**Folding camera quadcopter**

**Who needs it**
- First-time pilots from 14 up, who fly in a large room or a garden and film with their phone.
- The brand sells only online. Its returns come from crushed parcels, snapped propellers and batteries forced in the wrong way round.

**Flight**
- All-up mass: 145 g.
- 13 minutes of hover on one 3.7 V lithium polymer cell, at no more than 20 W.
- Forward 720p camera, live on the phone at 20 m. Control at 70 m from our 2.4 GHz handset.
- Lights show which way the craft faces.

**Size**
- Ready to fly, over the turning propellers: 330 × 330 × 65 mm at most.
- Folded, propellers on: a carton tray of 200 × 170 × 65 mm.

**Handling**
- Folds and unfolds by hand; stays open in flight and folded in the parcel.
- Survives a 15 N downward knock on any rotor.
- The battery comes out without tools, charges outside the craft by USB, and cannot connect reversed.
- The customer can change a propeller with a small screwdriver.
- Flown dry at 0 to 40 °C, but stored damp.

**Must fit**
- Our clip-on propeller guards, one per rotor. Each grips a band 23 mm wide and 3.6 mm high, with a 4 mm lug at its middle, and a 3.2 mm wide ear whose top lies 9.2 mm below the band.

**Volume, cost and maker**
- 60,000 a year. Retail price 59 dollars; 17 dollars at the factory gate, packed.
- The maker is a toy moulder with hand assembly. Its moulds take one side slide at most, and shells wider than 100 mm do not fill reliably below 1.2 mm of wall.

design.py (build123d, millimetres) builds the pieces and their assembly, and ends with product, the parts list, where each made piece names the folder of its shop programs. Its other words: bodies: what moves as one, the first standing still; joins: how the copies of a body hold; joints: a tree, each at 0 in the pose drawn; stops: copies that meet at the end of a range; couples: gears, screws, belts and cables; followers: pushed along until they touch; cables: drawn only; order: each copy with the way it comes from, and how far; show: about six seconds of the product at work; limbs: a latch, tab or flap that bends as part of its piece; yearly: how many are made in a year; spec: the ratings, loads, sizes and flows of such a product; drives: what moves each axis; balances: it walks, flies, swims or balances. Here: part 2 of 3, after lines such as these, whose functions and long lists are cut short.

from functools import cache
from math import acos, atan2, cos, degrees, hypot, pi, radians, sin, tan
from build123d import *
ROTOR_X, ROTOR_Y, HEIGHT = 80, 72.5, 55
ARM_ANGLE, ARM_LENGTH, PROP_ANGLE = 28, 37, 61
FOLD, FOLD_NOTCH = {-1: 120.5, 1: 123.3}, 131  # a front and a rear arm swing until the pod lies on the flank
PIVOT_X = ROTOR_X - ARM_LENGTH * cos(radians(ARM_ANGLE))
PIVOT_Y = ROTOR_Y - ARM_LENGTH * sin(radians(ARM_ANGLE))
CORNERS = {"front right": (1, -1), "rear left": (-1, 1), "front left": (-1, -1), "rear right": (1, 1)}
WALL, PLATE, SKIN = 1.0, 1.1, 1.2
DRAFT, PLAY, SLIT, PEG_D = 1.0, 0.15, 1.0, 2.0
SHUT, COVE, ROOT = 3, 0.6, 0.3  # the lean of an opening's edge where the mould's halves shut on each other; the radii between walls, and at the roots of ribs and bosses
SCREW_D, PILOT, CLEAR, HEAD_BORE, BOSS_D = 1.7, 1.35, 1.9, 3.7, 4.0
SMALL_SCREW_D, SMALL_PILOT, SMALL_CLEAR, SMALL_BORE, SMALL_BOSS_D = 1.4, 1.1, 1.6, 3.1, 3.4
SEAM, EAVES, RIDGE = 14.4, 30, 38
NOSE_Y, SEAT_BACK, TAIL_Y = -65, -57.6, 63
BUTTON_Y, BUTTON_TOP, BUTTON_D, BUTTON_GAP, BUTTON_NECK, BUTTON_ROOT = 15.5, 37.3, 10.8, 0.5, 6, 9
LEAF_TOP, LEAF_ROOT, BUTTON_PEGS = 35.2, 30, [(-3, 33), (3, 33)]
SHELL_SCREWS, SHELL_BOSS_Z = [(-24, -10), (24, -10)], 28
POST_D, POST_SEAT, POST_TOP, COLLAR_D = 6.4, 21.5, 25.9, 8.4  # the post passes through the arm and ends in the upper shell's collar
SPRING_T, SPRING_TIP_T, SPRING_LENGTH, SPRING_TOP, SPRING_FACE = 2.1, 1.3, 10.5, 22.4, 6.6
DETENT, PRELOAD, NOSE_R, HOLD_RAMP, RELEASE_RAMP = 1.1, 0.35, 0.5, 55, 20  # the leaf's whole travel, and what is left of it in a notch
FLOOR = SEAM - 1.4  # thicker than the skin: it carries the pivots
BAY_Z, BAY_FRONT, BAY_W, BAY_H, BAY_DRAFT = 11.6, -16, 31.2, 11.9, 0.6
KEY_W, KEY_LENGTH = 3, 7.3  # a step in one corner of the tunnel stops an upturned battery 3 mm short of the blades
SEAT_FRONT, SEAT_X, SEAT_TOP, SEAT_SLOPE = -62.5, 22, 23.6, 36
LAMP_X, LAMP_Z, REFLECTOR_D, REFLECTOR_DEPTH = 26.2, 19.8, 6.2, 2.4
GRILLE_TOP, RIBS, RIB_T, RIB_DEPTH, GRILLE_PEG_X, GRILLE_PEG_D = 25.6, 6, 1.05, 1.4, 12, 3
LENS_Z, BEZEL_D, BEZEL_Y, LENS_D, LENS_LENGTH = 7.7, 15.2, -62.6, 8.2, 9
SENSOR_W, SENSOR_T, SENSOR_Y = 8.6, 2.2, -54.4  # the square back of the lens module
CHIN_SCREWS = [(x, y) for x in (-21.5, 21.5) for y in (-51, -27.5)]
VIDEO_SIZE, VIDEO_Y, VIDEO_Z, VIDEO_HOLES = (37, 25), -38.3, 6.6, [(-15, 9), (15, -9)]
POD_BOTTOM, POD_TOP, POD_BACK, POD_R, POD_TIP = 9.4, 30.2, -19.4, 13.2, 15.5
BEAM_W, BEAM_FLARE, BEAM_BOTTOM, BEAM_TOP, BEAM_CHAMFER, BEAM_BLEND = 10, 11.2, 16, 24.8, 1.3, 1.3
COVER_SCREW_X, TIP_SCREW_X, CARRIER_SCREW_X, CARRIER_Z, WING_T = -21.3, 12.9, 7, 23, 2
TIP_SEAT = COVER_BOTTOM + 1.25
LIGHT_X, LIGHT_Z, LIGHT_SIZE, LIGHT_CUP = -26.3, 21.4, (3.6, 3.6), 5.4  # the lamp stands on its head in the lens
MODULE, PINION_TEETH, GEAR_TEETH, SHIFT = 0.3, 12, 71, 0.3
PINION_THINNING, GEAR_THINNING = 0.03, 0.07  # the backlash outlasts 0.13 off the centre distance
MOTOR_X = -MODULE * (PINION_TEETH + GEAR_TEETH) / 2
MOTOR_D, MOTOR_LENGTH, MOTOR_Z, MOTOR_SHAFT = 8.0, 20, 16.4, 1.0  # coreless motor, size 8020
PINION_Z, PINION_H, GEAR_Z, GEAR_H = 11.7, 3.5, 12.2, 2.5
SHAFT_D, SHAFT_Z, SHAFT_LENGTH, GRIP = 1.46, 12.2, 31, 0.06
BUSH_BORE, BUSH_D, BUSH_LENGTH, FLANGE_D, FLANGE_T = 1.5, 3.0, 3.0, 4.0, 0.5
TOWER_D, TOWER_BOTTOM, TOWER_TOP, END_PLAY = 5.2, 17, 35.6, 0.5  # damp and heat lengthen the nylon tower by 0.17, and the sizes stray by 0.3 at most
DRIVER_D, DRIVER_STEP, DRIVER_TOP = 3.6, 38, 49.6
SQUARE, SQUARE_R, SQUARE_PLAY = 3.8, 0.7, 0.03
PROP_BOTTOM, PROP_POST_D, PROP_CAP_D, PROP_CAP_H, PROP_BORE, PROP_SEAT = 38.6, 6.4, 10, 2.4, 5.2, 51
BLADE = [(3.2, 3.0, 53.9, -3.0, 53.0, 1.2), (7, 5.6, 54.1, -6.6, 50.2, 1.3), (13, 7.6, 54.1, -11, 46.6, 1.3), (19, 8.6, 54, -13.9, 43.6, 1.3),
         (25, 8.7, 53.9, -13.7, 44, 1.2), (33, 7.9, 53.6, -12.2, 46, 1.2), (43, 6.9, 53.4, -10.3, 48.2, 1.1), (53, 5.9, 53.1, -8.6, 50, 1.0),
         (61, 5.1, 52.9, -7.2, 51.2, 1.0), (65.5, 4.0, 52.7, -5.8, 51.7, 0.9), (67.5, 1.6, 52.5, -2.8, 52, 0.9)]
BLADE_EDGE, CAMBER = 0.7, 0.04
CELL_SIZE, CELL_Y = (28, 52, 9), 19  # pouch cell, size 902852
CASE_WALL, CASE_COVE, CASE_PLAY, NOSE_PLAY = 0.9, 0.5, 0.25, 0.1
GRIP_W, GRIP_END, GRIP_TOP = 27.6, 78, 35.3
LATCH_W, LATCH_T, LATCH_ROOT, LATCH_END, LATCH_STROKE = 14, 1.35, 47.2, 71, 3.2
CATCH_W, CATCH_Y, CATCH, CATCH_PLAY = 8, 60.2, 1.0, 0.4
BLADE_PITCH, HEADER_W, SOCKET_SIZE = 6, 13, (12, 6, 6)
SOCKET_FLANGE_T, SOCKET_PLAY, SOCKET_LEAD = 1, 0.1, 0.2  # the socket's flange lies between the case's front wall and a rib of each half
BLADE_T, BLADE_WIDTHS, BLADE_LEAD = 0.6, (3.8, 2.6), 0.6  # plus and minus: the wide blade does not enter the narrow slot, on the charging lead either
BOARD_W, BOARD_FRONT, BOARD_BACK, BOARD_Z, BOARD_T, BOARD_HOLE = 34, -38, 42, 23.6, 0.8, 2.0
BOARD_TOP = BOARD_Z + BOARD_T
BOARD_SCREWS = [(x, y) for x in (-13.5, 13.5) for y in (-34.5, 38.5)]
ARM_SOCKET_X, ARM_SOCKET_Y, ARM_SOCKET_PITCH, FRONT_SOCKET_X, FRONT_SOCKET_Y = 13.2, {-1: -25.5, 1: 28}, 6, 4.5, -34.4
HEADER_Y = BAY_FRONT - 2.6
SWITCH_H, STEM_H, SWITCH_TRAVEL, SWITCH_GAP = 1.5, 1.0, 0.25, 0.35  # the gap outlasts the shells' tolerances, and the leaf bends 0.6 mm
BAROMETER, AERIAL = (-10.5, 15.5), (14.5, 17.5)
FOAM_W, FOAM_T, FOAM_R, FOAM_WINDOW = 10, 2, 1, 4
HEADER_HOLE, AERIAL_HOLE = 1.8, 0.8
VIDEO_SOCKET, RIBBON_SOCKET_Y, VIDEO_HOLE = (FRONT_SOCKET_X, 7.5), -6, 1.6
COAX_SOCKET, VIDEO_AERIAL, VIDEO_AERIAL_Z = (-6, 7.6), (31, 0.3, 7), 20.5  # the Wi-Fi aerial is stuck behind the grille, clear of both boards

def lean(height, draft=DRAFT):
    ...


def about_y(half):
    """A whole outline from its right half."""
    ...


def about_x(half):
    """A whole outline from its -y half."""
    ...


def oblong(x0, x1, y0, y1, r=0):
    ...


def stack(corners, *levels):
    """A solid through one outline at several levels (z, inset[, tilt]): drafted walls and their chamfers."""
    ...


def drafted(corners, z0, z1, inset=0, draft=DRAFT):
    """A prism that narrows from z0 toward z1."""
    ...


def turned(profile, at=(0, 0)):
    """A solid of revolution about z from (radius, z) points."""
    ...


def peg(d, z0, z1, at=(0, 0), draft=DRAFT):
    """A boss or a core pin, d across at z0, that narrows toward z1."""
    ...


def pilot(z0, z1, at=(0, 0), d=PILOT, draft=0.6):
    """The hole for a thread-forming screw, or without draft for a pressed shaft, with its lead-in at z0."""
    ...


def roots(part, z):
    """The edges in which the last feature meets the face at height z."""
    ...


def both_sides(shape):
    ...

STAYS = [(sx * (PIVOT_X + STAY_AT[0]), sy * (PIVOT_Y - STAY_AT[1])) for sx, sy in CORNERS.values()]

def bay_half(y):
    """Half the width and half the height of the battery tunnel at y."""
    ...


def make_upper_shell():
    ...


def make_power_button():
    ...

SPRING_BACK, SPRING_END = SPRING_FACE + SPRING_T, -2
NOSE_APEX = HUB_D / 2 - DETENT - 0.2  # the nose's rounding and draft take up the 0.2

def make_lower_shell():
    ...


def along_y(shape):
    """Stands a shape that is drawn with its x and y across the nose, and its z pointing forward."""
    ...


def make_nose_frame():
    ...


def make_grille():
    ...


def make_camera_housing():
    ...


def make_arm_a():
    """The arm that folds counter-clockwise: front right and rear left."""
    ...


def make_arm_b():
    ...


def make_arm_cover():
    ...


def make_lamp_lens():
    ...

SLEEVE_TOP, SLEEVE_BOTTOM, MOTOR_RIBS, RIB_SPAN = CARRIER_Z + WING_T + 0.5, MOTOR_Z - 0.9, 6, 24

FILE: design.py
def make_motor_carrier():
    mid, sleeve = CARRIER_Z + WING_T / 2, MOTOR_D / 2 + 1.05
    seat, motor = (BUSH_D - GRIP) / 2, (MOTOR_D - 1.5 * GRIP) / 2
    tower = [(0, TOWER_BOTTOM), (TOWER_D / 2 - 0.05, TOWER_BOTTOM), (TOWER_D / 2 + 0.08, mid), (TOWER_D / 2 - 0.05, TOWER_TOP - 0.3), (TOWER_D / 2 - 0.35, TOWER_TOP), (0, TOWER_TOP)]
    bore = [(0, TOWER_BOTTOM), (seat + 0.2, TOWER_BOTTOM), (seat, TOWER_BOTTOM + 0.2), (seat, TOWER_BOTTOM + 3), (seat - 0.2, mid), (seat, TOWER_TOP - 3), (seat, TOWER_TOP - 0.2), (seat + 0.2, TOWER_TOP), (0, TOWER_TOP)]
    with BuildPart() as carrier:
        add(turned(tower))
        add(turned([(0, SLEEVE_BOTTOM), (sleeve - 0.1, SLEEVE_BOTTOM), (sleeve + 0.02, mid), (sleeve - 0.02, SLEEVE_TOP), (0, SLEEVE_TOP)], (MOTOR_X, 0)))
        add(stack(about_x([(MOTOR_X, -3.6, 0), (CARRIER_SCREW_X + 2.6, -2.7, 2.3)]), (CARRIER_Z, 0.02), (mid, 0), (CARRIER_Z + WING_T, 0.02)))
        add(drafted(oblong(MOTOR_X + 3, -1.5, -0.6, 0.6), mid, TOWER_BOTTOM + 0.5, draft=0.6))
        add(turned(bore), mode=Mode.SUBTRACT)
        add(turned([(0, SLEEVE_BOTTOM), (2.8, SLEEVE_BOTTOM), (2.8, MOTOR_Z), (motor + 0.15, MOTOR_Z), (motor + 0.25, SLEEVE_TOP), (0, SLEEVE_TOP)], (MOTOR_X, 0)), mode=Mode.SUBTRACT)
        # straight ribs in the drafted sleeve grip the motor, which lies between the sleeve's floor and the cage's ledges
        rib = Face(Wire.make_polygon([(motor, 0, MOTOR_Z - 0.1), (motor + 0.4, 0, MOTOR_Z - 0.1), (motor + 0.4, 0, SLEEVE_TOP - 0.1), (motor, 0, SLEEVE_TOP - 1)]))
        with Locations((MOTOR_X, 0)), PolarLocations(0, MOTOR_RIBS, -RIB_SPAN / 2):
            add(Solid.revolve(rib, RIB_SPAN, Axis.Z))
        add(peg(CLEAR, CARRIER_Z - 1, CARRIER_Z + WING_T + 1, (CARRIER_SCREW_X, 0), 0), mode=Mode.SUBTRACT)
    return carrier.part


def spur(teeth, shift, thinning):
    """The face of a 20 degree involute wheel, a tooth on +x."""
    pitch, pressure = MODULE * teeth / 2, radians(20)
    base, tip, root = pitch * cos(pressure), pitch + MODULE * (1 + shift), pitch - MODULE * (1.4 - shift)
    involute = lambda a: tan(a) - a
    thick = (MODULE * (pi / 2 + 2 * shift * tan(pressure)) - thinning) / (2 * pitch)
    half = lambda r: thick + involute(pressure) - involute(acos(min(base / r, 1)))
    point = lambda r, a: Vector(r * cos(a), r * sin(a))
    radii, edges = [root + (tip - root) * k / 4 for k in range(5)], []
    for k in range(teeth):
        a = 2 * pi * k / teeth
        rise, fall = [point(r, a - half(r)) for r in radii], [point(r, a + half(r)) for r in radii[::-1]]
        edges += [Edge.make_spline(rise), Edge.make_line(rise[-1], fall[0]), Edge.make_spline(fall), Edge.make_line(fall[-1], point(root, a + 2 * pi / teeth - half(root)))]
    return Face(Wire(edges))


def make_pinion():
    with BuildPart() as pinion:
        extrude(spur(PINION_TEETH, SHIFT, PINION_THINNING), amount=PINION_H, dir=(0, 0, 1))
        add(pilot(PINION_H, 0, d=MOTOR_SHAFT - GRIP / 2, draft=0), mode=Mode.SUBTRACT)
    return pinion.part


GEAR_HUB_TOP, GEAR_HUB_END = TOWER_BOTTOM - FLANGE_T - END_PLAY / 2 - GEAR_Z, SHAFT_Z - WALL - GEAR_Z


def make_main_gear():
    """Pressed on until the shaft meets the floor of its bore, as the drive hub is: the shaft's length sets the end play."""
    rim, web = MODULE * GEAR_TEETH / 2 - 1.4, 0.9
    with BuildPart() as gear:
        extrude(spur(GEAR_TEETH, -SHIFT, GEAR_THINNING), amount=GEAR_H, dir=(0, 0, 1))
        add([peg(2 * rim, GEAR_H, (GEAR_H + web) / 2, draft=3), peg(2 * rim, 0, (GEAR_H - web) / 2, draft=3)], mode=Mode.SUBTRACT)
        add(turned([(0, GEAR_HUB_END), (1.85, GEAR_HUB_END), (1.9, GEAR_H / 2), (1.8, GEAR_HUB_TOP), (0, GEAR_HUB_TOP)]))
        add(pilot(GEAR_HUB_TOP, SHAFT_Z - GEAR_Z, d=SHAFT_D - GRIP, draft=0), mode=Mode.SUBTRACT)
        with PolarLocations(CARRIER_SCREW_X, 4):  # a driver reaches the carrier's screw through these
            Hole(HEAD_BORE / 2)
    return gear.part


def make_rotor_shaft():
    with BuildPart() as shaft:  # the knurls under gear and drive hub are drawn plain
        Cylinder(SHAFT_D / 2, SHAFT_LENGTH, align=(Align.CENTER, Align.CENTER, Align.MIN))
        chamfer(shaft.edges().filter_by(GeomType.CIRCLE), 0.15)
    return shaft.part


def make_bush():
    with BuildPart() as bush:
        with BuildSketch(Plane.XZ):
            Polygon((BUSH_BORE / 2, FLANGE_T), (BUSH_BORE / 2, FLANGE_T - BUSH_LENGTH), (BUSH_D / 2 - 0.2, FLANGE_T - BUSH_LENGTH), (BUSH_D / 2, FLANGE_T - BUSH_LENGTH + 0.3),
                    (BUSH_D / 2, 0), (FLANGE_D / 2, 0), (FLANGE_D / 2, FLANGE_T), align=None)
        revolve(axis=Axis.Z)
    return bush.part


DRIVER_BOTTOM = TOWER_TOP + FLANGE_T + END_PLAY / 2


def driver_square(z, inset=0):
    """One level of the tapered square that turns the propeller; its screw only holds it down."""
    return z, inset + (z - DRIVER_STEP) * tan(radians(0.6))


DRIVER = oblong(-SQUARE / 2, SQUARE / 2, -SQUARE / 2, SQUARE / 2, SQUARE_R)


def make_drive_hub():
    with BuildPart() as hub:
        add(peg(DRIVER_D, DRIVER_STEP, DRIVER_BOTTOM))
        add(stack(DRIVER, driver_square(DRIVER_STEP), driver_square(DRIVER_TOP - 0.3), driver_square(DRIVER_TOP, 0.3)))
        add([pilot(DRIVER_BOTTOM, SHAFT_Z + SHAFT_LENGTH, d=SHAFT_D - GRIP, draft=0), pilot(DRIVER_TOP, SHAFT_Z + SHAFT_LENGTH + WALL)], mode=Mode.SUBTRACT)
    return hub.part


# ---- Propeller
def blade_line(row, rise=0):
    """Leading edge, crest and trailing edge of a blade's mean line, raised by rise (at the edges, at the crest)."""
    r, y0, z0, y1, z1, _ = row
    edge, crest = rise or (0, 0)
    return [Vector(r, y0, z0 + edge), Vector(r, (y0 + y1) / 2, (z0 + z1) / 2 + CAMBER * (y0 - y1) * min(r / 20, 1) + crest), Vector(r, y1, z1 + edge)]


def blade():
    sections = []
    for row in BLADE:
        upright = hypot(1, (row[2] - row[4]) / (row[1] - row[3])) / 2
        top, under = (blade_line(row, (way * BLADE_EDGE * upright, way * row[5] * upright)) for way in (1, -1))
        sections.append(Wire([Edge.make_spline(top, parameters=[0, 1, 2]), Edge.make_line(top[2], under[2]), Edge.make_spline(under[::-1], parameters=[0, 1, 2]), Edge.make_line(under[0], top[0])]))
    return Solid.make_loft(sections)


def make_propeller_b():
    """Turns counter-clockwise: front left and rear right."""
    cap = HEIGHT - PROP_CAP_H
    hub = [(0, PROP_BOTTOM), (PROP_POST_D / 2, PROP_BOTTOM), (PROP_POST_D / 2 + 0.5, cap - 1.5), (PROP_CAP_D / 2, cap), (PROP_CAP_D / 2 - 0.1, HEIGHT - 0.5), (PROP_CAP_D / 2 - 0.7, HEIGHT), (0, HEIGHT)]
    with BuildPart() as prop:  # blades 0.7 thick at their edges
        add([turned(hub), blade(), blade().rotate(Axis.Z, 180)])
        add(stack(DRIVER, driver_square(PROP_BOTTOM, -SQUARE_PLAY - 0.3), driver_square(PROP_BOTTOM + 0.3, -SQUARE_PLAY), driver_square(DRIVER_TOP, -SQUARE_PLAY)), mode=Mode.SUBTRACT)
        add([peg(PROP_BORE, HEIGHT, PROP_SEAT), peg(CLEAR, PROP_SEAT + 1, DRIVER_TOP - 1, draft=0)], mode=Mode.SUBTRACT)
    return prop.part


def make_propeller_a():
    with BuildPart() as prop:
        add(mirror(make_propeller_b(), Plane.XZ, mode=Mode.PRIVATE))
    return prop.part


# ---- Battery
CASE_FRONT, CASE_H = BAY_FRONT + 0.03, BAY_H - 2 * CASE_PLAY
CASE = about_y([(BAY_W / 2 - CASE_PLAY, CASE_FRONT, 1.5), (bay_half(TAIL_Y)[0] - CASE_PLAY, TAIL_Y + 2, 1), (GRIP_W / 2, TAIL_Y + 4.5, 1), (GRIP_W / 2, GRIP_END, 3)])
KEY_X, KEY_Y = BAY_W / 2 - KEY_W - CASE_PLAY, BAY_FRONT + KEY_LENGTH + CASE_PLAY
CASE[:1] = [(KEY_X, CASE_FRONT, 1.5), (KEY_X, KEY_Y, ROOT), (bay_half(KEY_Y)[0] - CASE_PLAY, KEY_Y, 1)]  # the notch for the tunnel's key
SOCKET_MOUTH = CASE_FRONT + 0.05
SOCKET_FLANGE_Y = SOCKET_MOUTH + CASE_WALL + SOCKET_PLAY
CASE_PEGS = [(x, y) for x in (-9.8, 9.8) for y in (CASE_FRONT + 4.5, TAIL_Y - 5)]


def case_half(way, wall=0):
    top = BAY_Z + way * CASE_H / 2
    return stack(CASE, (BAY_Z - way * wall, wall), (top - way * (0.6 + wall * 0.6), wall + 0.1), (top - way * wall, wall + 0.7 - wall * 0.4))


def socket_rib(way):
    """Stands behind the socket's flange, and takes the push of the blades and of the charging lead's plug."""
    (w, _, h), front = SOCKET_SIZE, SOCKET_FLANGE_Y + SOCKET_FLANGE_T + SOCKET_PLAY
    foot, crest = BAY_Z + way * (CASE_H - CASE_WALL) / 2, BAY_Z + way * (h / 2 + 0.05)
    side = lean(crest - foot)
    return stack(oblong(-w / 2, w / 2, front, front + CASE_WALL), (foot, -side), (crest + way * SOCKET_LEAD, 0), (crest, SOCKET_LEAD))


def case_room(way, *ribs):
    """The hollow of one half, rounded at its floor and at the feet of its ribs."""
    room = stack([(x, y, r if r == ROOT else max(r, CASE_WALL + 0.8)) for x, y, r in CASE], (BAY_Z - way * CASE_WALL, CASE_WALL), (BAY_Z + way * (CASE_H / 2 - CASE_WALL), CASE_WALL + 0.1))
    room = (room - [socket_rib(way), *ribs]).solid()
    return room.fillet(CASE_COVE, room.edges().filter_by(Plane.XY).group_by(Axis.Z)[-1 if way > 0 else 0])


def grip_room():
    corners = about_y([(GRIP_W / 2 - 0.15, TAIL_Y + 0.1, CASE_WALL + 1), (GRIP_W / 2 - 0.15, GRIP_END - 0.15, 2.8)])
    room = stack(corners, (BAY_Z + 3, CASE_WALL), (GRIP_TOP - CASE_WALL, CASE_WALL + 0.25))
    return room.fillet(CASE_COVE, room.faces().sort_by(Axis.Z)[-1].edges())


def grip_tower(wall=0):
    corners = about_y([(GRIP_W / 2 - 0.15, TAIL_Y + 0.1, 1.2), (GRIP_W / 2 - 0.15, GRIP_END - 0.15, 2.8)])
    return stack(corners, (BAY_Z + 3, wall), (GRIP_TOP - 0.5 - wall * 0.6, wall + 0.25), (GRIP_TOP - wall, wall * 0.6 + 0.75))


def socket_notch(way):
    w, _, h = SOCKET_SIZE
    return drafted(oblong(-w / 2 - 0.1, w / 2 + 0.1, CASE_FRONT - 2, CASE_FRONT + 2), BAY_Z - way, BAY_Z + way * (h / 2 + 0.05))


def runners(way):
    """Two pads that steady the case in the tunnel's wider mouth, and two that lift its nose level with the blades."""
    y, skin = TAIL_Y - 10, BAY_Z + way * (CASE_H / 2 - 0.3)
    return [*both_sides(drafted(oblong(12.6, 14.4, y, TAIL_Y), skin, BAY_Z + way * (bay_half(y)[1] - CASE_PLAY), draft=20)),
            *both_sides(drafted(oblong(7.4, 11.4, CASE_FRONT + 1, KEY_Y), skin, BAY_Z + way * (BAY_H / 2 - NOSE_PLAY), draft=60))]


def key_web(way, width):
    """Joins the boss beside the key's notch to the wall, so that no slit is left between them."""
    x, y = CASE_PEGS[2]
    return drafted(oblong(x, KEY_X - CASE_WALL / 2, y - width / 2, y + width / 2), BAY_Z + way * (CASE_H / 2 - CASE_WALL + 0.1), BAY_Z + way * 0.1)


def make_battery_tray():
    floor = BAY_Z - CASE_H / 2
    tip = BAY_Z - bay_half(CATCH_Y)[1] - CATCH
    barb = [(CATCH_Y - 4, floor + 0.1), (CATCH_Y - 0.8, tip), (CATCH_Y, tip), (CATCH_Y, floor + 0.1)]
    rib = drafted(oblong(-BAY_W, BAY_W, CELL_Y + CELL_SIZE[1] / 2 + 0.35, LATCH_ROOT - 0.6), floor, BAY_Z - 0.5)
    with BuildPart() as tray:
        add([case_half(-1), *runners(-1)])
        add([case_room(-1, rib), socket_notch(-1)], mode=Mode.SUBTRACT)
        # the latch: a rib at its root behind the cell, a thicker tongue of the floor, its barb, and ribs for the thumb
        add(drafted(oblong(-(LATCH_W + SLIT) / 2, (LATCH_W + SLIT) / 2, LATCH_ROOT - 1.3, LATCH_END + SLIT / 2), floor + CASE_WALL / 2, floor + LATCH_T))
        with BuildSketch(Plane.XY.offset(floor - 1)):
            with Locations((0, LATCH_ROOT)):
                Rectangle(LATCH_W + 2 * SLIT, LATCH_END - LATCH_ROOT + SLIT, align=(Align.CENTER, Align.MIN))
                Rectangle(LATCH_W, LATCH_END - LATCH_ROOT, align=(Align.CENTER, Align.MIN), mode=Mode.SUBTRACT)
                with GridLocations(LATCH_W + SLIT, 0, 2, 1):
                    Circle(SLIT / 2)
        extrude(amount=3, mode=Mode.SUBTRACT)
        add(Solid.extrude(Face(Wire.make_polygon([(-CATCH_W / 2, y, z) for y, z in barb])), (CATCH_W, 0, 0)))
        add([drafted(oblong(-LATCH_W / 2 + 0.5, LATCH_W / 2 - 0.5, y - 1, y), floor + 0.1, floor - 0.8, draft=10) for y in (LATCH_END - 0.3, LATCH_END - 2.4, LATCH_END - 4.5)])
        add([*(peg(BOSS_D, floor + CASE_WALL / 2, BAY_Z, at) for at in CASE_PEGS), key_web(-1, BOSS_D - 0.2)])
        add([pilot(BAY_Z, BAY_Z - 3, at, PEG_D - 0.3) for at in CASE_PEGS], mode=Mode.SUBTRACT)
    return tray.part


def make_battery_lid():
    with BuildPart() as lid:
        add(case_half(1))
        add(grip_tower())
        fillet(roots(lid, BAY_Z + CASE_H / 2), CASE_COVE)
        add(runners(1))
        add([case_room(1), grip_room(), socket_notch(1)], mode=Mode.SUBTRACT)
        # the web that stops the latch before it is overbent
        add(drafted(oblong(-0.7, 0.7, TAIL_Y + 0.75, LATCH_END - 0.5), GRIP_TOP - CASE_WALL / 2, BAY_Z - CASE_H / 2 + LATCH_T + LATCH_STROKE, draft=0.55))
        fillet(lid.edges(Select.NEW).filter_by_position(Axis.Z, BAY_Z + CASE_H, GRIP_TOP), ROOT)
        for at in CASE_PEGS:
            add([peg(PEG_D + 0.8, BAY_Z + CASE_H / 2 - CASE_WALL / 2, BAY_Z, at), peg(PEG_D - 0.35, BAY_Z + 0.5, BAY_Z - 2.4, at, 2)])
        add(key_web(1, PEG_D + 0.6))
    return lid.part


# ---- Boards
def make_flight_board():
    with BuildPart() as board:
        with BuildSketch(), Locations((0, (BOARD_FRONT + BOARD_BACK) / 2)):
            RectangleRounded(BOARD_W, BOARD_BACK - BOARD_FRONT, 2)
        extrude(amount=BOARD_T)
        with Locations(*BOARD_SCREWS):
            Hole(BOARD_HOLE / 2)
        with Locations((-BLADE_PITCH / 2, HEADER_Y), (BLADE_PITCH / 2, HEADER_Y)):
            Hole(HEADER_HOLE / 2)
        with Locations(AERIAL):
            Hole(AERIAL_HOLE / 2)
    return board.part


def make_video_board():
    with BuildPart() as board:
        with BuildSketch():
            RectangleRounded(*VIDEO_SIZE, 2)
        extrude(amount=BOARD_T)
        with Locations(*VIDEO_HOLES):
            Hole(VIDEO_HOLE / 2)
    return board.part


def make_barometer_pad():
    """A frame round the barometer: no adhesive touches its port, and air reaches it through the open cells."""
    with BuildPart() as pad:
        with BuildSketch():
            RectangleRounded(FOAM_W, FOAM_W, FOAM_R)
            RectangleRounded(FOAM_WINDOW, FOAM_WINDOW, FOAM_R, mode=Mode.SUBTRACT)
        extrude(amount=FOAM_T)
    return pad.part


def make_barometer_cap():
    """Closes the frame against light and draught, 1 mm over the port."""
    with BuildPart() as cap:
        with BuildSketch():
            RectangleRounded(FOAM_W, FOAM_W, FOAM_R)
        extrude(amount=FOAM_T)
    return cap.part


# ---- Bought parts
ON_FLOOR = (Align.CENTER, Align.CENTER, Align.MIN)
SH4, SH5 = (dict(poles=n, pitch=1.0, socket=(n + 2, 4.25, 2.9), back=-1.7, plug=(n + 1, 5.0, 1.9)) for n in (4, 5))  # JST SH, side entry
EZ2, EZ3 = (dict(poles=n, pitch=1.2, socket=(1.2 * n + 1.8, 4.5, 1.4), back=-2.0, plug=(1.2 * n + 0.4, 3.5, 1.3)) for n in (2, 3))  # Molex Pico-EZmate, pressed in from above


def make_screw(d, length):
    """A cross-recessed pan-head screw for plastics."""
    head, high = 0.95 * d, 0.83 * d
    with BuildPart() as screw:
        with BuildSketch(Plane.XZ):
            Polygon((0, -length), (0.15, -length), (d / 2, 0.8 * d - length), (d / 2, 0), (head, 0), (head, 0.58 * high), (0.69 * head, high), (0, high), align=None)
        revolve(axis=Axis.Z)
        with Locations((0, 0, high)):
            Box(d, 0.2 * d, 0.7 * d, mode=Mode.SUBTRACT)
            Box(0.2 * d, d, 0.7 * d, mode=Mode.SUBTRACT)
    return screw.part


def make_led(leads):
    """A 3 mm lamp, its flange on z = 0."""
    with BuildPart() as led:
        Cylinder(1.9, 1, align=ON_FLOOR)
        Cylinder(1.5, 5.16, align=ON_FLOOR)
        fillet(led.edges().sort_by(Axis.Z)[-1], 1.4)
        with Locations((0, 0, -leads)):
            Box(3, 0.5, leads, align=ON_FLOOR)
    return led.part


def make_motor_can():
    """The shaft leaves at z = 0; two solder tags stand on the brush plate."""
    with BuildPart() as can:
        Cylinder(MOTOR_D / 2, MOTOR_LENGTH, align=ON_FLOOR)
        chamfer(can.edges().filter_by(GeomType.CIRCLE), 0.3)
        Cylinder(1.7, 1.2)
        with Locations((0, 0, -1)):
            Cylinder(MOTOR_SHAFT / 2 + 0.03, MOTOR_LENGTH - 1, align=ON_FLOOR, mode=Mode.SUBTRACT)
        with Locations((-1, -1, MOTOR_LENGTH), (-1, 1, MOTOR_LENGTH)):
            Box(1, 0.8, 1, align=ON_FLOOR)
    return can.part


def make_motor_rotor():  # only its shaft is drawn
    with BuildPart() as rotor:
        with Locations((0, 0, PINION_Z - MOTOR_Z - 0.1)):
            Cylinder(MOTOR_SHAFT / 2, MOTOR_LENGTH - 2 + MOTOR_Z - PINION_Z, align=ON_FLOOR)
    return rotor.part


def make_lens_module():
    """Looks along +z; the barrel's face is z = 0."""
    with BuildPart() as module:
        with BuildSketch(Plane.XZ):
            Polygon((0, -0.7), (2.4, -0.7), (2.4, -0.4), (LENS_D / 2 - 0.4, 0), (LENS_D / 2, 0), (LENS_D / 2, -LENS_LENGTH), (0, -LENS_LENGTH), align=None)
        revolve(axis=Axis.Z)
        with Locations((0, 0, BEZEL_Y + 0.2 - SENSOR_Y - SENSOR_T)):
            Box(SENSOR_W, SENSOR_W, SENSOR_T, align=ON_FLOOR)
    return module.part


def make_lens_glass():
    with BuildPart() as glass:
        with BuildSketch(Plane.XZ):
            with BuildLine():
                Polyline((0, 0), (0, -0.7), (2.4, -0.7), (2.4, -0.45))
                TangentArc((0, 0), (2.4, -0.45), tangent=(1, 0))
            make_face()
        revolve(axis=Axis.Z)
    return glass.part


def make_socket(kind):
    """Stands on z = 0 about its footprint's origin, the mouth toward -y."""
    (w, deep, h), (plug_w, _, plug_h) = kind["socket"], kind["plug"]
    with BuildPart() as socket:
        with Locations((0, -kind["back"], 0)):
            Box(w, deep, h, align=(Align.CENTER, Align.MAX, Align.MIN))
            Box((kind["poles"] - 0.7) * kind["pitch"], kind["pitch"], 0.3, align=(Align.CENTER, Align.MIN, Align.MIN))
        with Locations((0, -kind["back"] - 1, h / 2)):
            Box(plug_w, deep, plug_h, align=(Align.CENTER, Align.MAX, Align.CENTER), mode=Mode.SUBTRACT)
            Box(kind["pitch"], deep, h, align=(Align.CENTER, Align.MAX, Align.MIN), mode=Mode.SUBTRACT)
    return socket.part


def make_plug(kind):
    """In its socket's coordinates, with its key on top; friction holds it."""
    (w, length, h), high = kind["plug"], kind["socket"][2]
    with BuildPart() as plug:
        with Locations((0, -kind["back"] - 1, high / 2)):
            Box(w + GRIP / 2, length, h, align=(Align.CENTER, Align.MAX, Align.CENTER))
            Box(kind["pitch"], length, high / 2, align=(Align.CENTER, Align.MAX, Align.MIN))
    return plug.part


def make_top_socket(kind):
    """Stands on z = 0 about its footprint's origin, open above; the leads leave toward -y."""
    (w, deep, h), (plug_w, length, plug_h) = kind["socket"], kind["plug"]
    with BuildPart() as socket:
        with Locations((0, -kind["back"], 0)):
            Box(w, deep, h, align=(Align.CENTER, Align.MAX, Align.MIN))
        with Locations((0, -kind["back"] - 1, h - plug_h + PLAY)):
            Box(plug_w, deep, h, align=(Align.CENTER, Align.MAX, Align.MIN), mode=Mode.SUBTRACT)
            Box(plug_w + 0.6, length / 3, h, align=(Align.CENTER, Align.MAX, Align.MIN), mode=Mode.SUBTRACT)
    return socket.part


def make_top_plug(kind):
    """In its socket's coordinates; two ears at its far end key it, and friction holds it."""
    w, length, h = kind["plug"]
    with BuildPart() as plug:
        with Locations((0, -kind["back"] - 1, kind["socket"][2] - h + PLAY)):
            Box(w + GRIP / 2, length, h, align=(Align.CENTER, Align.MAX, Align.MIN))
            Box(w + 0.6, length / 3, h, align=(Align.CENTER, Align.MAX, Align.MIN))
    return plug.part


def make_video_aerial():
    """A dipole on self-adhesive film; its face is y = 0."""
    with BuildPart() as aerial:
        Box(*VIDEO_AERIAL, align=(Align.CENTER, Align.MIN, Align.CENTER))
    return aerial.part


def make_switch_body():
    with BuildPart() as body:
        Box(5.2, 5.2, SWITCH_H, align=ON_FLOOR)
        with Locations((0, 0, SWITCH_H - 0.7 - SWITCH_TRAVEL)):
            Cylinder(1.05, SWITCH_H, align=ON_FLOOR, mode=Mode.SUBTRACT)
    return body.part


def make_switch_stem():
    with BuildPart() as stem, Locations((0, 0, SWITCH_H - 0.7)):
        Cylinder(1, STEM_H + 0.7, align=ON_FLOOR)
    return stem.part


def blade_shape(x, width, *levels):
    """A contact blade, or its slot, through levels (y, inset)."""
    return along_y(stack(oblong(x - BLADE_T / 2, x + BLADE_T / 2, BAY_Z - width / 2, BAY_Z + width / 2), *((-y, inset) for y, inset in levels)))


def make_battery_header():
    """Hangs under the flight board, its two blades pointing into the tunnel."""
    with BuildPart() as header:
        with Locations((0, HEADER_Y, BAY_Z - 3)):
            Box(HEADER_W, 5, BOARD_Z - BAY_Z + 3, align=ON_FLOOR)
        for x, width in zip((-BLADE_PITCH / 2, BLADE_PITCH / 2), BLADE_WIDTHS):
            add(blade_shape(x, width, (HEADER_Y + 2, 0), (HEADER_Y + 6.5, 0), (HEADER_Y + 7, 0.2)))
            with Locations((x, HEADER_Y, BOARD_Z)):
                Cylinder(0.75, BOARD_T + 1, align=ON_FLOOR)
    return header.part


def make_battery_socket():
    mouth = SOCKET_MOUTH
    with BuildPart() as socket:
        with Locations((0, mouth, BAY_Z)):
            Box(*SOCKET_SIZE, align=(Align.CENTER, Align.MIN, Align.CENTER))
        with Locations((0, SOCKET_FLANGE_Y, BAY_Z)):
            Box(SOCKET_SIZE[0] + 2, SOCKET_FLANGE_T, SOCKET_SIZE[2] + 1.6, align=(Align.CENTER, Align.MIN, Align.CENTER))
        for x, width in zip((-BLADE_PITCH / 2, BLADE_PITCH / 2), BLADE_WIDTHS):  # the contacts are drawn as the walls of their slots
            add(blade_shape(x, width + 2 * PLAY, (mouth, -BLADE_LEAD), (mouth + 2 * BLADE_LEAD, -0.01), (mouth + 5.2, -0.01)), mode=Mode.SUBTRACT)
    return socket.part


def make_cell():
    with BuildPart() as cell:
        Box(*CELL_SIZE, align=ON_FLOOR)
        fillet(cell.edges().filter_by(Axis.Y), 2)
    return cell.part


# ---- Places
def hand(sx, sy):
    """1 where the arm folds counter-clockwise and its rotor turns clockwise (A), -1 for the others (B)."""
    return -sx * sy


def arm_place(sx, sy):
    return Location((sx * ROTOR_X, sy * ROTOR_Y, 0), degrees(atan2(sy * sin(radians(ARM_ANGLE)), sx * cos(radians(ARM_ANGLE)))))


def prop_place(sx, sy):
    return Location((sx * ROTOR_X, sy * ROTOR_Y, 0), hand(sx, sy) * PROP_ANGLE)


def from_below(x, y, z):
    return Location((x, y, z), (180, 0, 0))


ARMS, PROPS = [arm_place(*c) for c in CORNERS.values()], [prop_place(*c) for c in CORNERS.values()]
ARM_SOCKETS, LAMP_SOCKETS = ([Location((sx * ARM_SOCKET_X, ARM_SOCKET_Y[sy] + way * sx * ARM_SOCKET_PITCH / 2, BOARD_TOP), 90 * sx) for sx, sy in CORNERS.values()] for way in (-1, 1))
LEAD_SOCKET = Location((-FRONT_SOCKET_X, FRONT_SOCKET_Y, BOARD_TOP))  # of the headlamps
CAMERA_SOCKETS = [Location((FRONT_SOCKET_X, FRONT_SOCKET_Y, BOARD_TOP)), Location((VIDEO_SOCKET[0], VIDEO_Y + VIDEO_SOCKET[1], VIDEO_Z + BOARD_T))]
HEADLAMP_Y = SEAT_FRONT + REFLECTOR_DEPTH + WALL + 1
LAMP_BACK, LAMP_LEADS = LIGHT_Z + 1, 1
CELL_Z = BAY_Z - CASE_H / 2 + CASE_WALL
LENS = Location((0, BEZEL_Y + 0.2, LENS_Z), (90, 0, 0))

if __name__ == "__main__":
    arm_a, arm_b, cover, lens, carrier = make_arm_a(), make_arm_b(), make_arm_cover(), make_lamp_lens(), make_motor_carrier()
    can, rotor, pinion, gear, shaft, bush, hub = make_motor_can(), make_motor_rotor(), make_pinion(), make_main_gear(), make_rotor_shaft(), make_bush(), make_drive_hub()
    prop_a, prop_b, headlamp, lamp = make_propeller_a(), make_propeller_b(), make_led(4), make_led(LAMP_LEADS)
    long_screw, screw, cover_screw, video_screw = make_screw(SCREW_D, 6), make_screw(SCREW_D, 5), make_screw(SMALL_SCREW_D, 5), make_screw(SMALL_SCREW_D, 4)
    arm_socket, arm_plug, lamp_socket, lamp_plug = make_top_socket(EZ2), make_top_plug(EZ2), make_top_socket(EZ3), make_top_plug(EZ3)
    camera_socket, camera_plug = make_socket(SH5), make_plug(SH5)
    assembly = Compound(children=[
        Location() * make_lower_shell(),  # Lower shell-1
        Location() * make_upper_shell(),  # Upper shell-1
        Location() * make_power_button(),  # Power button-1
        Location() * make_nose_frame(),  # Nose frame-1
        Location() * make_grille(),  # Grille-1
        *[Location((x, HEADLAMP_Y, LAMP_Z), (90, 0, 90)) * headlamp for x in (-LAMP_X, LAMP_X)],  # Headlamp
        Location() * make_camera_housing(),  # Camera housing-1
        LENS * make_lens_module(),  # Lens module-1
        LENS * make_lens_glass(),  # Lens glass-1
        Location((0, VIDEO_Y, VIDEO_Z)) * make_video_board(),  # Video board-1
        Location((0, SEAT_BACK, VIDEO_AERIAL_Z)) * make_video_aerial(),  # Video aerial-1
        Location((0, 0, BOARD_Z)) * make_flight_board(),  # Flight board-1
        Location((*BAROMETER, BOARD_TOP)) * make_barometer_pad(),  # Barometer pad-1
        Location((*BAROMETER, BOARD_TOP + FOAM_T)) * make_barometer_cap(),  # Barometer cap-1
        Location((0, BUTTON_Y, BOARD_TOP)) * make_switch_body(),  # Switch body-1
        Location((0, BUTTON_Y, BOARD_TOP)) * make_switch_stem(),  # Switch stem-1

        Location() * make_battery_header(),  # Battery header-1
        *[place * arm_socket for place in ARM_SOCKETS],  # Arm socket
        *[place * arm_plug for place in ARM_SOCKETS],  # Arm plug
        *[place * lamp_socket for place in LAMP_SOCKETS],  # Lamp socket
        *[place * lamp_plug for place in LAMP_SOCKETS],  # Lamp plug
        LEAD_SOCKET * make_socket(SH4),  # Lead socket-1
        LEAD_SOCKET * make_plug(SH4),  # Lead plug-1
        *[place * camera_socket for place in CAMERA_SOCKETS],  # Camera socket
        *[place * camera_plug for place in CAMERA_SOCKETS],  # Camera plug
        Location() * make_battery_tray(),  # Battery tray-1
        Location() * make_battery_lid(),  # Battery lid-1
        Location((0, CELL_Y, CELL_Z)) * make_cell(),  # Cell-1
        Location() * make_battery_socket(),  # Battery socket-1
        *[place * arm_a for place in ARMS[:2]],  # Arm A
        *[place * arm_b for place in ARMS[2:]],  # Arm B
        *[place * cover for place in ARMS],  # Arm cover
        *[place * lens for place in ARMS],  # Lamp lens
        *[place * Location((LIGHT_X, 0, LAMP_BACK), (180, 0, 90)) * lamp for place in ARMS[::2]],  # White lamp
        *[place * Location((LIGHT_X, 0, LAMP_BACK), (180, 0, 90)) * lamp for place in ARMS[1::2]],  # Red lamp
        *[place * carrier for place in ARMS],  # Motor carrier
        *[place * Location((0, 0, TOWER_TOP)) * bush for place in ARMS],  # Bush
        *[place * from_below(0, 0, TOWER_BOTTOM) * bush for place in ARMS],  # Bush
        *[place * Location((MOTOR_X, 0, MOTOR_Z)) * can for place in ARMS],  # Motor can
        *[place * Location((MOTOR_X, 0, MOTOR_Z)) * rotor for place in ARMS],  # Motor rotor
        *[place * Location((MOTOR_X, 0, PINION_Z)) * pinion for place in ARMS],  # Pinion
        *[place * Location((0, 0, GEAR_Z)) * gear for place in ARMS],  # Main gear
        *[place * Location((0, 0, SHAFT_Z)) * shaft for place in ARMS],  # Rotor shaft
        *[place * hub for place in PROPS],  # Drive hub
        *[place * prop_a for place in PROPS[:2]],  # Propeller A
        *[place * prop_b for place in PROPS[2:]],  # Propeller B
        *[place * Location((0, 0, PROP_SEAT)) * long_screw for place in PROPS],  # Propeller screw
        *[place * from_below(CARRIER_SCREW_X, 0, CARRIER_Z) * long_screw for place in ARMS],  # Carrier screw
        *[place * from_below(COVER_SCREW_X, 0, BEAM_BOTTOM - 0.1) * cover_screw for place in ARMS],  # Cover screw
        *[place * from_below(TIP_SCREW_X, 0, TIP_SEAT) * cover_screw for place in ARMS],  # Cover screw
        *[place * from_below(-ARM_LENGTH, 0, POST_SEAT - 1.2) * long_screw for place in ARMS],  # Shell screw
        *[from_below(x, y, SHELL_BOSS_Z - 1.2) * long_screw for x, y in SHELL_SCREWS],  # Shell screw
        *[from_below(x, y, POST_SEAT - 1.2) * long_screw for x, y in STAYS],  # Shell screw
        *[Location((x, y, BOARD_TOP)) * screw for x, y in BOARD_SCREWS],  # Board screw
        *[from_below(x, y, FLOOR - 1.1) * screw for x, y in CHIN_SCREWS],  # Camera screw
        *[Location((x, VIDEO_Y + y, VIDEO_Z + BOARD_T)) * video_screw for x, y in VIDEO_HOLES],  # Video screw
    ])


# ---- Wiring
WIRE_D, LAMP_WIRE_D, COAX_D = 0.85, 0.6, 0.81  # AWG 28, AWG 30, and the aerial's coaxial lead


def spot(place, x, y, z):
    return (place * Location((x, y, z))).position


def lead(d, colour, way, leaves=None, arrives=None):
    """A cable through (body, point) pairs, in smooth bends; leaves and arrives: its heading at the two ends."""
    points = [Vector(p) for _, p in way]
    legs = [b - a for a, b in zip(points, points[1:])]
    inner = [a / a.length ** 2 + b / b.length ** 2 for a, b in zip(legs, legs[1:])]
    headings = [Vector(leaves or legs[0]), *inner, Vector(arrives or legs[-1])]
    return {"d": d, "finish": f"{colour} plastic", "through": [[body, [round(v, 2) for v in p], [round(v, 3) for v in h.normalized()]] for (body, _), p, h in zip(way, points, headings)]}


def on(body, *points):
    return [(body, p) for p in points]


def pole(place, kind, k):
    """The point where lead k leaves its plug."""
    return spot(place, (k - (kind["poles"] - 1) / 2) * kind["pitch"], -kind["back"] - 1 - kind["plug"][1], max(kind["socket"][2] / 2, 0.9))


def arm_leads(n, name, sx, sy):
    """Two motor leads and two lamp leads: along the arm, up through its hub, round the pivot, and in a slack loop to their two plugs."""
    side, top, leads = hand(sx, sy), MOTOR_Z + MOTOR_LENGTH, []
    local = lambda x, y, z: spot(ARMS[n], x, side * y, z)
    round_pivot = lambda r, angle, z: (r * cos(radians(angle)) - ARM_LENGTH, r * sin(radians(angle)), z)
    for k, colour in enumerate(("red", "blue", "red", "black") if side > 0 else ("white", "black", "red", "black")):
        y, r = 1 if k % 2 else -1, 5.7 if k < 2 else 4.9
        z, gap = 24.1 - 0.45 * y, MOTOR_X - MOTOR_D / 2 - 0.6
        if k < 2:
            start = [(MOTOR_X - 1.5, y, top + 0.9), (MOTOR_X - 3, 0.8 * y, top + 0.9), (gap - 0.3, 0.5 * y, top - 1.2), (gap, 0.5 * y, top - 4), (gap + 0.05, 1.1 * y, POD_TOP - 0.6), (gap - 0.45, 2.2 * y, 26.5), (gap - 0.5, 2.8 * y, 23.9),
                     (POD_BACK, 2.8 * y, 22.3), (COVER_SCREW_X - 1, 2.7 * y, 22.2), (LIGHT_X, 2.6 * y, 22.3), (LIGHT_X - 3, 1.6 * y, 22.2), (LIGHT_X - 4.7, 0.7 + 0.8 * y, 23.3 - 0.1 * y)]
            end = pole(ARM_SOCKETS[n], EZ2, k)
        else:
            start = [(LIGHT_X - 0.25, 1.1 * y, LAMP_BACK + LAMP_LEADS / 2), (LIGHT_X - 3.4, 0.2 + 0.6 * y, LAMP_BACK + 0.5), (LIGHT_X - 5.6, 1.7 + 0.4 * y, 23.6 - 0.2 * y)]
            end = pole(LAMP_SOCKETS[n], EZ3, 1 + y)
        loop = [(sx * (33 - k * 0.2), sy * (46.5 + k * 0.9), 24.5), (sx * (25.5 + k * 0.8), sy * 43.5, 24.8), (sx * (20.4 + k * 0.9), end.Y + sy * 4, 26)]
        way = [*on(f"{name} arm", *(local(*p) for p in (*start, round_pivot(r, 65, z)))), *on("body", local(*round_pivot(r + 0.3, 125, z)), local(*round_pivot(r + 3.2, 170, z)), *loop, end)]
        leads.append(lead(WIRE_D if k < 2 else LAMP_WIRE_D, colour, way, tuple(local(-1, 0, 0) - local(0, 0, 0)), (-sx, 0, 0)))
    return leads


def body_leads():
    leads, camera, video = [], *CAMERA_SOCKETS
    for k, (sx, up) in enumerate(((-1, 1), (-1, -1), (1, -1), (1, 1))):
        x, z, end = sx * LAMP_X, LAMP_Z + 1.1 * up, pole(LEAD_SOCKET, SH4, k)
        way = on("body", (x, HEADLAMP_Y + 4, z), (x - sx * 2.5, HEADLAMP_Y + 7, z + 2), (sx * 12 - 2, -49 - up * 0.6, 25), (end.X + sx * 1.2, end.Y - 4, end.Z), end)
        leads.append(lead(LAMP_WIRE_D, "red" if up > 0 else "black", way, (0, 1, 0), (0, 1, 0)))
    for k, colour in enumerate(("red", "black", "green", "yellow", "white")):
        start, end = pole(camera, SH5, k), pole(video, SH5, k)
        leads.append(lead(LAMP_WIRE_D, colour, on("body", start, (start.X, start.Y - 4, 21.5), (start.X, start.Y - 3.5, 13.5), end), (0, -1, 0), (0, 1, 0)))
    for sx, colour in ((-1, "red"), (1, "black")):
        leads.append(lead(1.5, colour, on("battery", (sx * (BLADE_PITCH / 2 + 1), CELL_Y - CELL_SIZE[1] / 2, BAY_Z), (sx * BLADE_PITCH / 2, CASE_FRONT + SOCKET_SIZE[1], BAY_Z))))
    # the lens module's ribbon, the radio's quarter-wave wire, whose far end is free, and the lead from the Wi-Fi module's U.FL socket to its aerial
    back, top, (x, y) = BEZEL_Y + LENS_LENGTH + 1.4, VIDEO_Z + BOARD_T, AERIAL
    ribbon = (back, top + 3), (back + 1, top + 2.6), (back + 2.5, top + 0.9), (VIDEO_Y + RIBBON_SOCKET_Y - 3, top + 0.5)
    side, low = 2 * COAX_SOCKET[0], VIDEO_Z - 2.4
    coax = [(COAX_SOCKET[0], VIDEO_Y + COAX_SOCKET[1], low), (side + 1.5, VIDEO_Y + 5.5, low), (side, VIDEO_Y - 1, low), (side, VIDEO_Y - 10.5, low), (side, VIDEO_Y - 13.8, top), (side, VIDEO_Y - 13.8, SEAM + 1),
            (side / 2, SEAT_BACK + 2, VIDEO_AERIAL_Z - 0.5), (0, SEAT_BACK + VIDEO_AERIAL[1] + COAX_D / 2, VIDEO_AERIAL_Z)]
    return [*leads, lead(0.15, "amber", on("body", *((0, *p) for p in ribbon))),
            lead(0.6, "white", on("body", (x, y, BOARD_TOP), (x + 2.5, y - 4, BOARD_TOP + 5), (x + 4, y - 27, BOARD_TOP + 5)), (0, 0, 1)),
            lead(COAX_D, "grey", on("body", *coax), (-1, 0, 0), (1, 0, 0))]


# ---- Mechanism
def copies(name, count):
    return [f"{name}-{k + 1}" for k in range(count)]


def put(names, way=None, travel=0):
    return {"put": [names] if isinstance(names, str) else names, **({"from": list(way), "travel": travel} if way else {})}


UP, DOWN, FORWARD, BACKWARD = (0, 0, 1), (0, 0, -1), (0, -1, 0), (0, 1, 0)
RATIO, FLEX = GEAR_TEETH / PINION_TEETH, degrees((DETENT + 0.1) / SPRING_LENGTH)
LATCH_LIFT, BUTTON_DIP = degrees((CATCH + 0.3) / (CATCH_Y - LATCH_ROOT)), degrees((SWITCH_GAP + SWITCH_TRAVEL) / (LEAF_ROOT - BUTTON_Y + 1))
SOCKETS = [*copies("Arm socket", 4), *copies("Lamp socket", 4), "Lead socket-1", "Camera socket-1"]  # on the flight board
bodies = {"body": [], "battery": ["Battery tray-1", "Battery lid-1", "Cell-1", "Battery socket-1"], "switch stem": ["Switch stem-1"]}
# glue: solvent cement on button and grille, adhesive tape under cell, aerial and the barometer's foam, hot melt or adhesive on the rest; the case is welded by ultrasound
joins = [["Power button-1", "Upper shell-1", "glue"], ["Grille-1", "Nose frame-1", "glue"], ["Lens module-1", "Camera housing-1", "glue"], ["Barometer pad-1", "Flight board-1", "glue"],
         ["Barometer cap-1", "Barometer pad-1", "glue"], ["Video aerial-1", "Nose frame-1", "glue"],
         ["Battery lid-1", "Battery tray-1", "weld"], ["Cell-1", "Battery tray-1", "glue"], ["Battery socket-1", "Battery tray-1", "glue"], ["Camera socket-2", "Video board-1", "solder"],
         *([lamp, "Nose frame-1", "glue"] for lamp in copies("Headlamp", 2)),
         *([part, "Flight board-1", "solder"] for part in ("Switch body-1", "Battery header-1", *SOCKETS)),
         *([f"{kind} plug-{k}", f"{kind} socket-{k}", "press"] for kind, count in (("Arm", 4), ("Lamp", 4), ("Lead", 1), ("Camera", 2)) for k in range(1, count + 1))]  # plugs hold by their contacts and a friction lock, and pull out by hand
joints = [{"name": "battery", "type": "slide", "on": "body", "moves": "battery", "at": [0, TAIL_Y, BAY_Z], "axis": BACKWARD, "range": [0, TAIL_Y - BAY_FRONT + 2], "comes_out": True,
           "after": {"battery latch": LATCH_LIFT}, "holds_by": ["Battery tray-1", "Lower shell-1"]},
          {"name": "switch", "type": "slide", "on": "body", "moves": "switch stem", "at": [0, BUTTON_Y, BOARD_TOP + SWITCH_H], "axis": DOWN, "range": [0, SWITCH_TRAVEL]}]
limbs = [{"name": "battery latch", "of": "Battery tray-1", "box": [[-LATCH_W / 2 - 0.4, LATCH_ROOT, 0], [LATCH_W / 2 + 0.4, LATCH_END + 0.4, CELL_Z + LATCH_T]],
          "at": [0, LATCH_ROOT, CELL_Z - CASE_WALL + LATCH_T / 2], "axis": [1, 0, 0], "range": [0, LATCH_LIFT]},
         {"name": "power button", "of": "Power button-1", "box": [[-BUTTON_D, BUTTON_Y - BUTTON_D, BOARD_TOP], [BUTTON_D, LEAF_ROOT, RIDGE]],
          "at": [0, LEAF_ROOT, LEAF_TOP - RIB_T / 2], "axis": [1, 0, 0], "range": [0, BUTTON_DIP]}]
followers = [{"joint": "switch", "between": ["Switch stem-1", "power button"], "toward": -1}]
stops = [{"joint": "battery", "at": 0, "between": ["Battery tray-1", "Lower shell-1"]}]
couples, drives, arm_steps = [], [], []
for n, (name, (sx, sy)) in enumerate(CORNERS.items()):
    k, side, letter = n + 1, hand(sx, sy), f"{'AB'[n // 2]}-{n % 2 + 1}"
    arm, prop, fold = f"Arm {letter}", f"Propeller {letter}", f"{name} fold"
    carrier, can, rotor, pinion, gear, shaft, hub, cover, lens = (f"{piece}-{k}" for piece in (
        "Motor carrier", "Motor can", "Motor rotor", "Pinion", "Main gear", "Rotor shaft", "Drive hub", "Arm cover", "Lamp lens"))
    lamp = f"{'White' if sy < 0 else 'Red'} lamp-{n // 2 + 1}"  # white on the front arms, red on the rear ones
    bushes, cover_screws = [f"Bush-{k}", f"Bush-{k + 4}"], [f"Cover screw-{k}", f"Cover screw-{k + 4}"]
    bodies |= {f"{name} arm": [arm, cover, lens, lamp, carrier, can, *bushes, f"Carrier screw-{k}", *cover_screws],
               f"{name} rotor": [shaft, gear, hub, prop, f"Propeller screw-{k}"], f"{name} motor": [rotor, pinion]}
    # a synthetic PTFE grease for plastics fills the tower between its bushes, and lies thinly on both thrust faces and on the teeth
    # the motor's ribs are crush ribs, and gear and drive hub sit on knurls; all are drawn as plain press fits
    joins += [*([part, carrier, "press"] for part in (can, *bushes)), [pinion, rotor, "press"], [gear, shaft, "press"], [hub, shaft, "press"], [lens, cover, "glue"], [lamp, lens, "glue"]]
    joints += [{"name": fold, "type": "hinge", "on": "body", "moves": f"{name} arm", "at": [sx * PIVOT_X, sy * PIVOT_Y, BEAM_BOTTOM], "axis": [0, 0, side], "range": [0, FOLD[sy]], "holds_by": ["Lower shell-1", arm]},
               {"name": f"{name} rotor", "type": "hinge", "on": f"{name} arm", "moves": f"{name} rotor", "at": spot(ARMS[n], 0, 0, TOWER_TOP), "axis": [0, 0, -side]},
               {"name": f"{name} motor", "type": "hinge", "on": f"{name} arm", "moves": f"{name} motor", "at": spot(ARMS[n], MOTOR_X, 0, MOTOR_Z), "axis": [0, 0, -side]}]
    stops += [{"joint": fold, "at": 0, "between": [arm, "Lower shell-1"]}, {"joint": fold, "at": FOLD[sy], "between": [arm, "Upper shell-1"]}]
    xs, ys = sorted(sx * (PIVOT_X - r) for r in (SPRING_BACK + 0.05, NOSE_APEX + 0.05)), sorted(sy * (PIVOT_Y - y) for y in (SPRING_END - 0.3, SPRING_LENGTH - 0.05))
    limbs.append({"name": f"{name} detent", "of": "Lower shell-1", "box": [[xs[0], ys[0], FLOOR - 0.1], [xs[1], ys[1], SPRING_TOP + 0.1]],
                  "at": [sx * (PIVOT_X - SPRING_FACE - SPRING_T / 2), sy * (PIVOT_Y - SPRING_LENGTH), BEAM_BOTTOM], "axis": [0, 0, -side], "range": [0, FLEX]})
    followers.append({"joint": f"{name} detent", "between": [f"{name} detent", arm], "toward": -1})
    couples.append({"follows": f"{name} motor", "drive": f"{name} rotor", "ratio": -RATIO, "between": [pinion, gear]})
    # hover: 40 g of thrust at 5300 rpm, 4.7 mN m and 1.4 A; full throttle on a full cell: 59 g at 6450 rpm, 6.9 mN m and 2 A
    drives.append({"joint": f"{name} rotor", "by": [can, rotor], "rated": 0.005, "peak": 0.0069, "speed": 6450 * 6, "brake": False})
    arm_steps += [
        {"group": f"{name} motor", "steps": [put([can, rotor]), put(pinion, DOWN, 6)]},
        {"group": f"{name} drive", "steps": [put(carrier), put(bushes[0], UP, 5), put(bushes[1], DOWN, 5), put(f"@{name} motor", UP, 16)]},
        {"group": f"{name} spindle", "steps": [put(gear), put(shaft, UP, 7)]},
        {"group": f"{name} cover", "steps": [put(cover), put(lens, UP, 4), put(lamp, UP, 6)]},
        {"group": f"{name} arm", "steps": [put(arm), put(f"@{name} drive", DOWN, 30), put(f"Carrier screw-{k}", DOWN, 22), put(f"@{name} spindle", DOWN, 36), put(hub, UP, 10),
                                           put(f"@{name} cover", DOWN, 14), put(cover_screws, DOWN, 14)]}]

PARKED = 54  # folded, the blades lie side by side at this angle
parked = {name: (PROP_ANGLE - PARKED) if sy < 0 else (PROP_ANGLE + PARKED - 180) for name, (_, sy) in CORNERS.items()}


def pose(turns, folded=False, park=True):
    folds = {name: folded * FOLD[sy] for name, (_, sy) in CORNERS.items()}
    return {"move": {**{f"{name} rotor": 360 * turns + park * parked[name] + fold for name, fold in folds.items()}, **{f"{name} fold": fold for name, fold in folds.items()}}}


GREY, POD_GREY, DARK = "#b4b4b8 plastic", "#969696 plastic", "#44484b plastic"
product = {
    "name": "Folding camera quadcopter",
    "yearly": 60000,
    "pieces": {
        **{name: {"folder": name.lower().replace(" ", "_"), "material": material, "finish": finish} for name, material, finish in (
            ("Upper shell", "ABS", GREY), ("Power button", "ABS", GREY), ("Lower shell", "ABS", POD_GREY), ("Nose frame", "ABS", POD_GREY), ("Grille", "ABS", DARK), ("Camera housing", "ABS", POD_GREY),
            ("Arm A", "ABS", POD_GREY), ("Arm B", "ABS", POD_GREY), ("Arm cover", "ABS", POD_GREY), ("Lamp lens", "PC", "clear"), ("Motor carrier", "PA6", POD_GREY),
            ("Pinion", "PA6", "white plastic"), ("Main gear", "acetal (POM)", "white plastic"), ("Drive hub", "acetal (POM)", "white plastic"),
            ("Rotor shaft", "stainless steel 420", "stainless steel"), ("Bush", "brass C360", "brass"), ("Propeller A", "PP", DARK), ("Propeller B", "PP", DARK),
            ("Battery tray", "ABS", GREY), ("Battery lid", "ABS", GREY), ("Flight board", "FR4", "green plastic"), ("Video board", "FR4", "green plastic"),
            ("Barometer pad", "foam", "black foam"), ("Barometer cap", "foam", "black foam"))},
        "Motor can": {"bought": "coreless DC motor 8020, 3.7 V 2 A 7 W, 14500 rpm/V", "finish": "nickel", "material": "steel", "grams": 4.2},
        "Motor rotor": {"bought": "coreless DC motor 8020, 3.7 V 2 A 7 W, 14500 rpm/V", "finish": "steel", "material": "steel", "grams": 0.14},  # the winding's mass counts with the can
        "Cell": {"bought": "lithium polymer cell 902852, 3.7 V 1200 mAh 15C, with 25 A protection strip and thermistor", "finish": "aluminium", "grams": 23},
        "Battery socket": {"bought": "polarised two-blade battery socket, 6 mm pitch, 15 A", "finish": "black plastic", "grams": 0.6},
        "Battery header": {"bought": "polarised two-blade battery header, 6 mm pitch, 15 A", "finish": "black plastic", "grams": 1.2},
        "Switch body": {"bought": "tactile switch 5.2 x 5.2 x 2.5, 1.6 N, 12 V 50 mA", "finish": "steel", "grams": 0.1},
        "Switch stem": {"bought": "tactile switch 5.2 x 5.2 x 2.5, 1.6 N, 12 V 50 mA", "finish": "brass", "grams": 0.02},
        "Lens module": {"bought": "camera module OV2640, 2 MP 720p, 2.8 V, with ribbon", "finish": "black plastic", "grams": 0.9},
        "Lens glass": {"bought": "camera module OV2640, 2 MP 720p, 2.8 V, with ribbon", "finish": "clear", "material": "glass", "grams": 0.03},
        "Headlamp": {"bought": "LED 3", "finish": "clear"},
        "White lamp": {"bought": "3 mm LED lamp with cropped leads, white, 3 V 20 mA", "finish": "clear", "grams": 0.1},
        "Red lamp": {"bought": "3 mm LED lamp with cropped leads, red, 2 V 20 mA", "finish": "red plastic", "grams": 0.1},
        "Video aerial": {"bought": "2.4 GHz self-adhesive film aerial 31 x 7, with 0.81 coaxial lead and U.FL plug", "finish": "black plastic", "grams": 0.3},
        "Arm socket": {"bought": "Molex Pico-EZmate 78171-0002 socket, 3 A", "finish": "white plastic", "grams": 0.04},
        "Arm plug": {"bought": "Molex Pico-EZmate 78172-0002 plug, 3 A", "finish": "black plastic", "grams": 0.03},
        "Lamp socket": {"bought": "Molex Pico-EZmate 78171-0003 socket, 2 A", "finish": "white plastic", "grams": 0.05},
        "Lamp plug": {"bought": "Molex Pico-EZmate 78172-0003 plug, 2 A", "finish": "black plastic", "grams": 0.03},
        "Camera socket": {"bought": "JST SM05B-SRSS-TB socket, 1 A", "finish": "white plastic", "grams": 0.1},
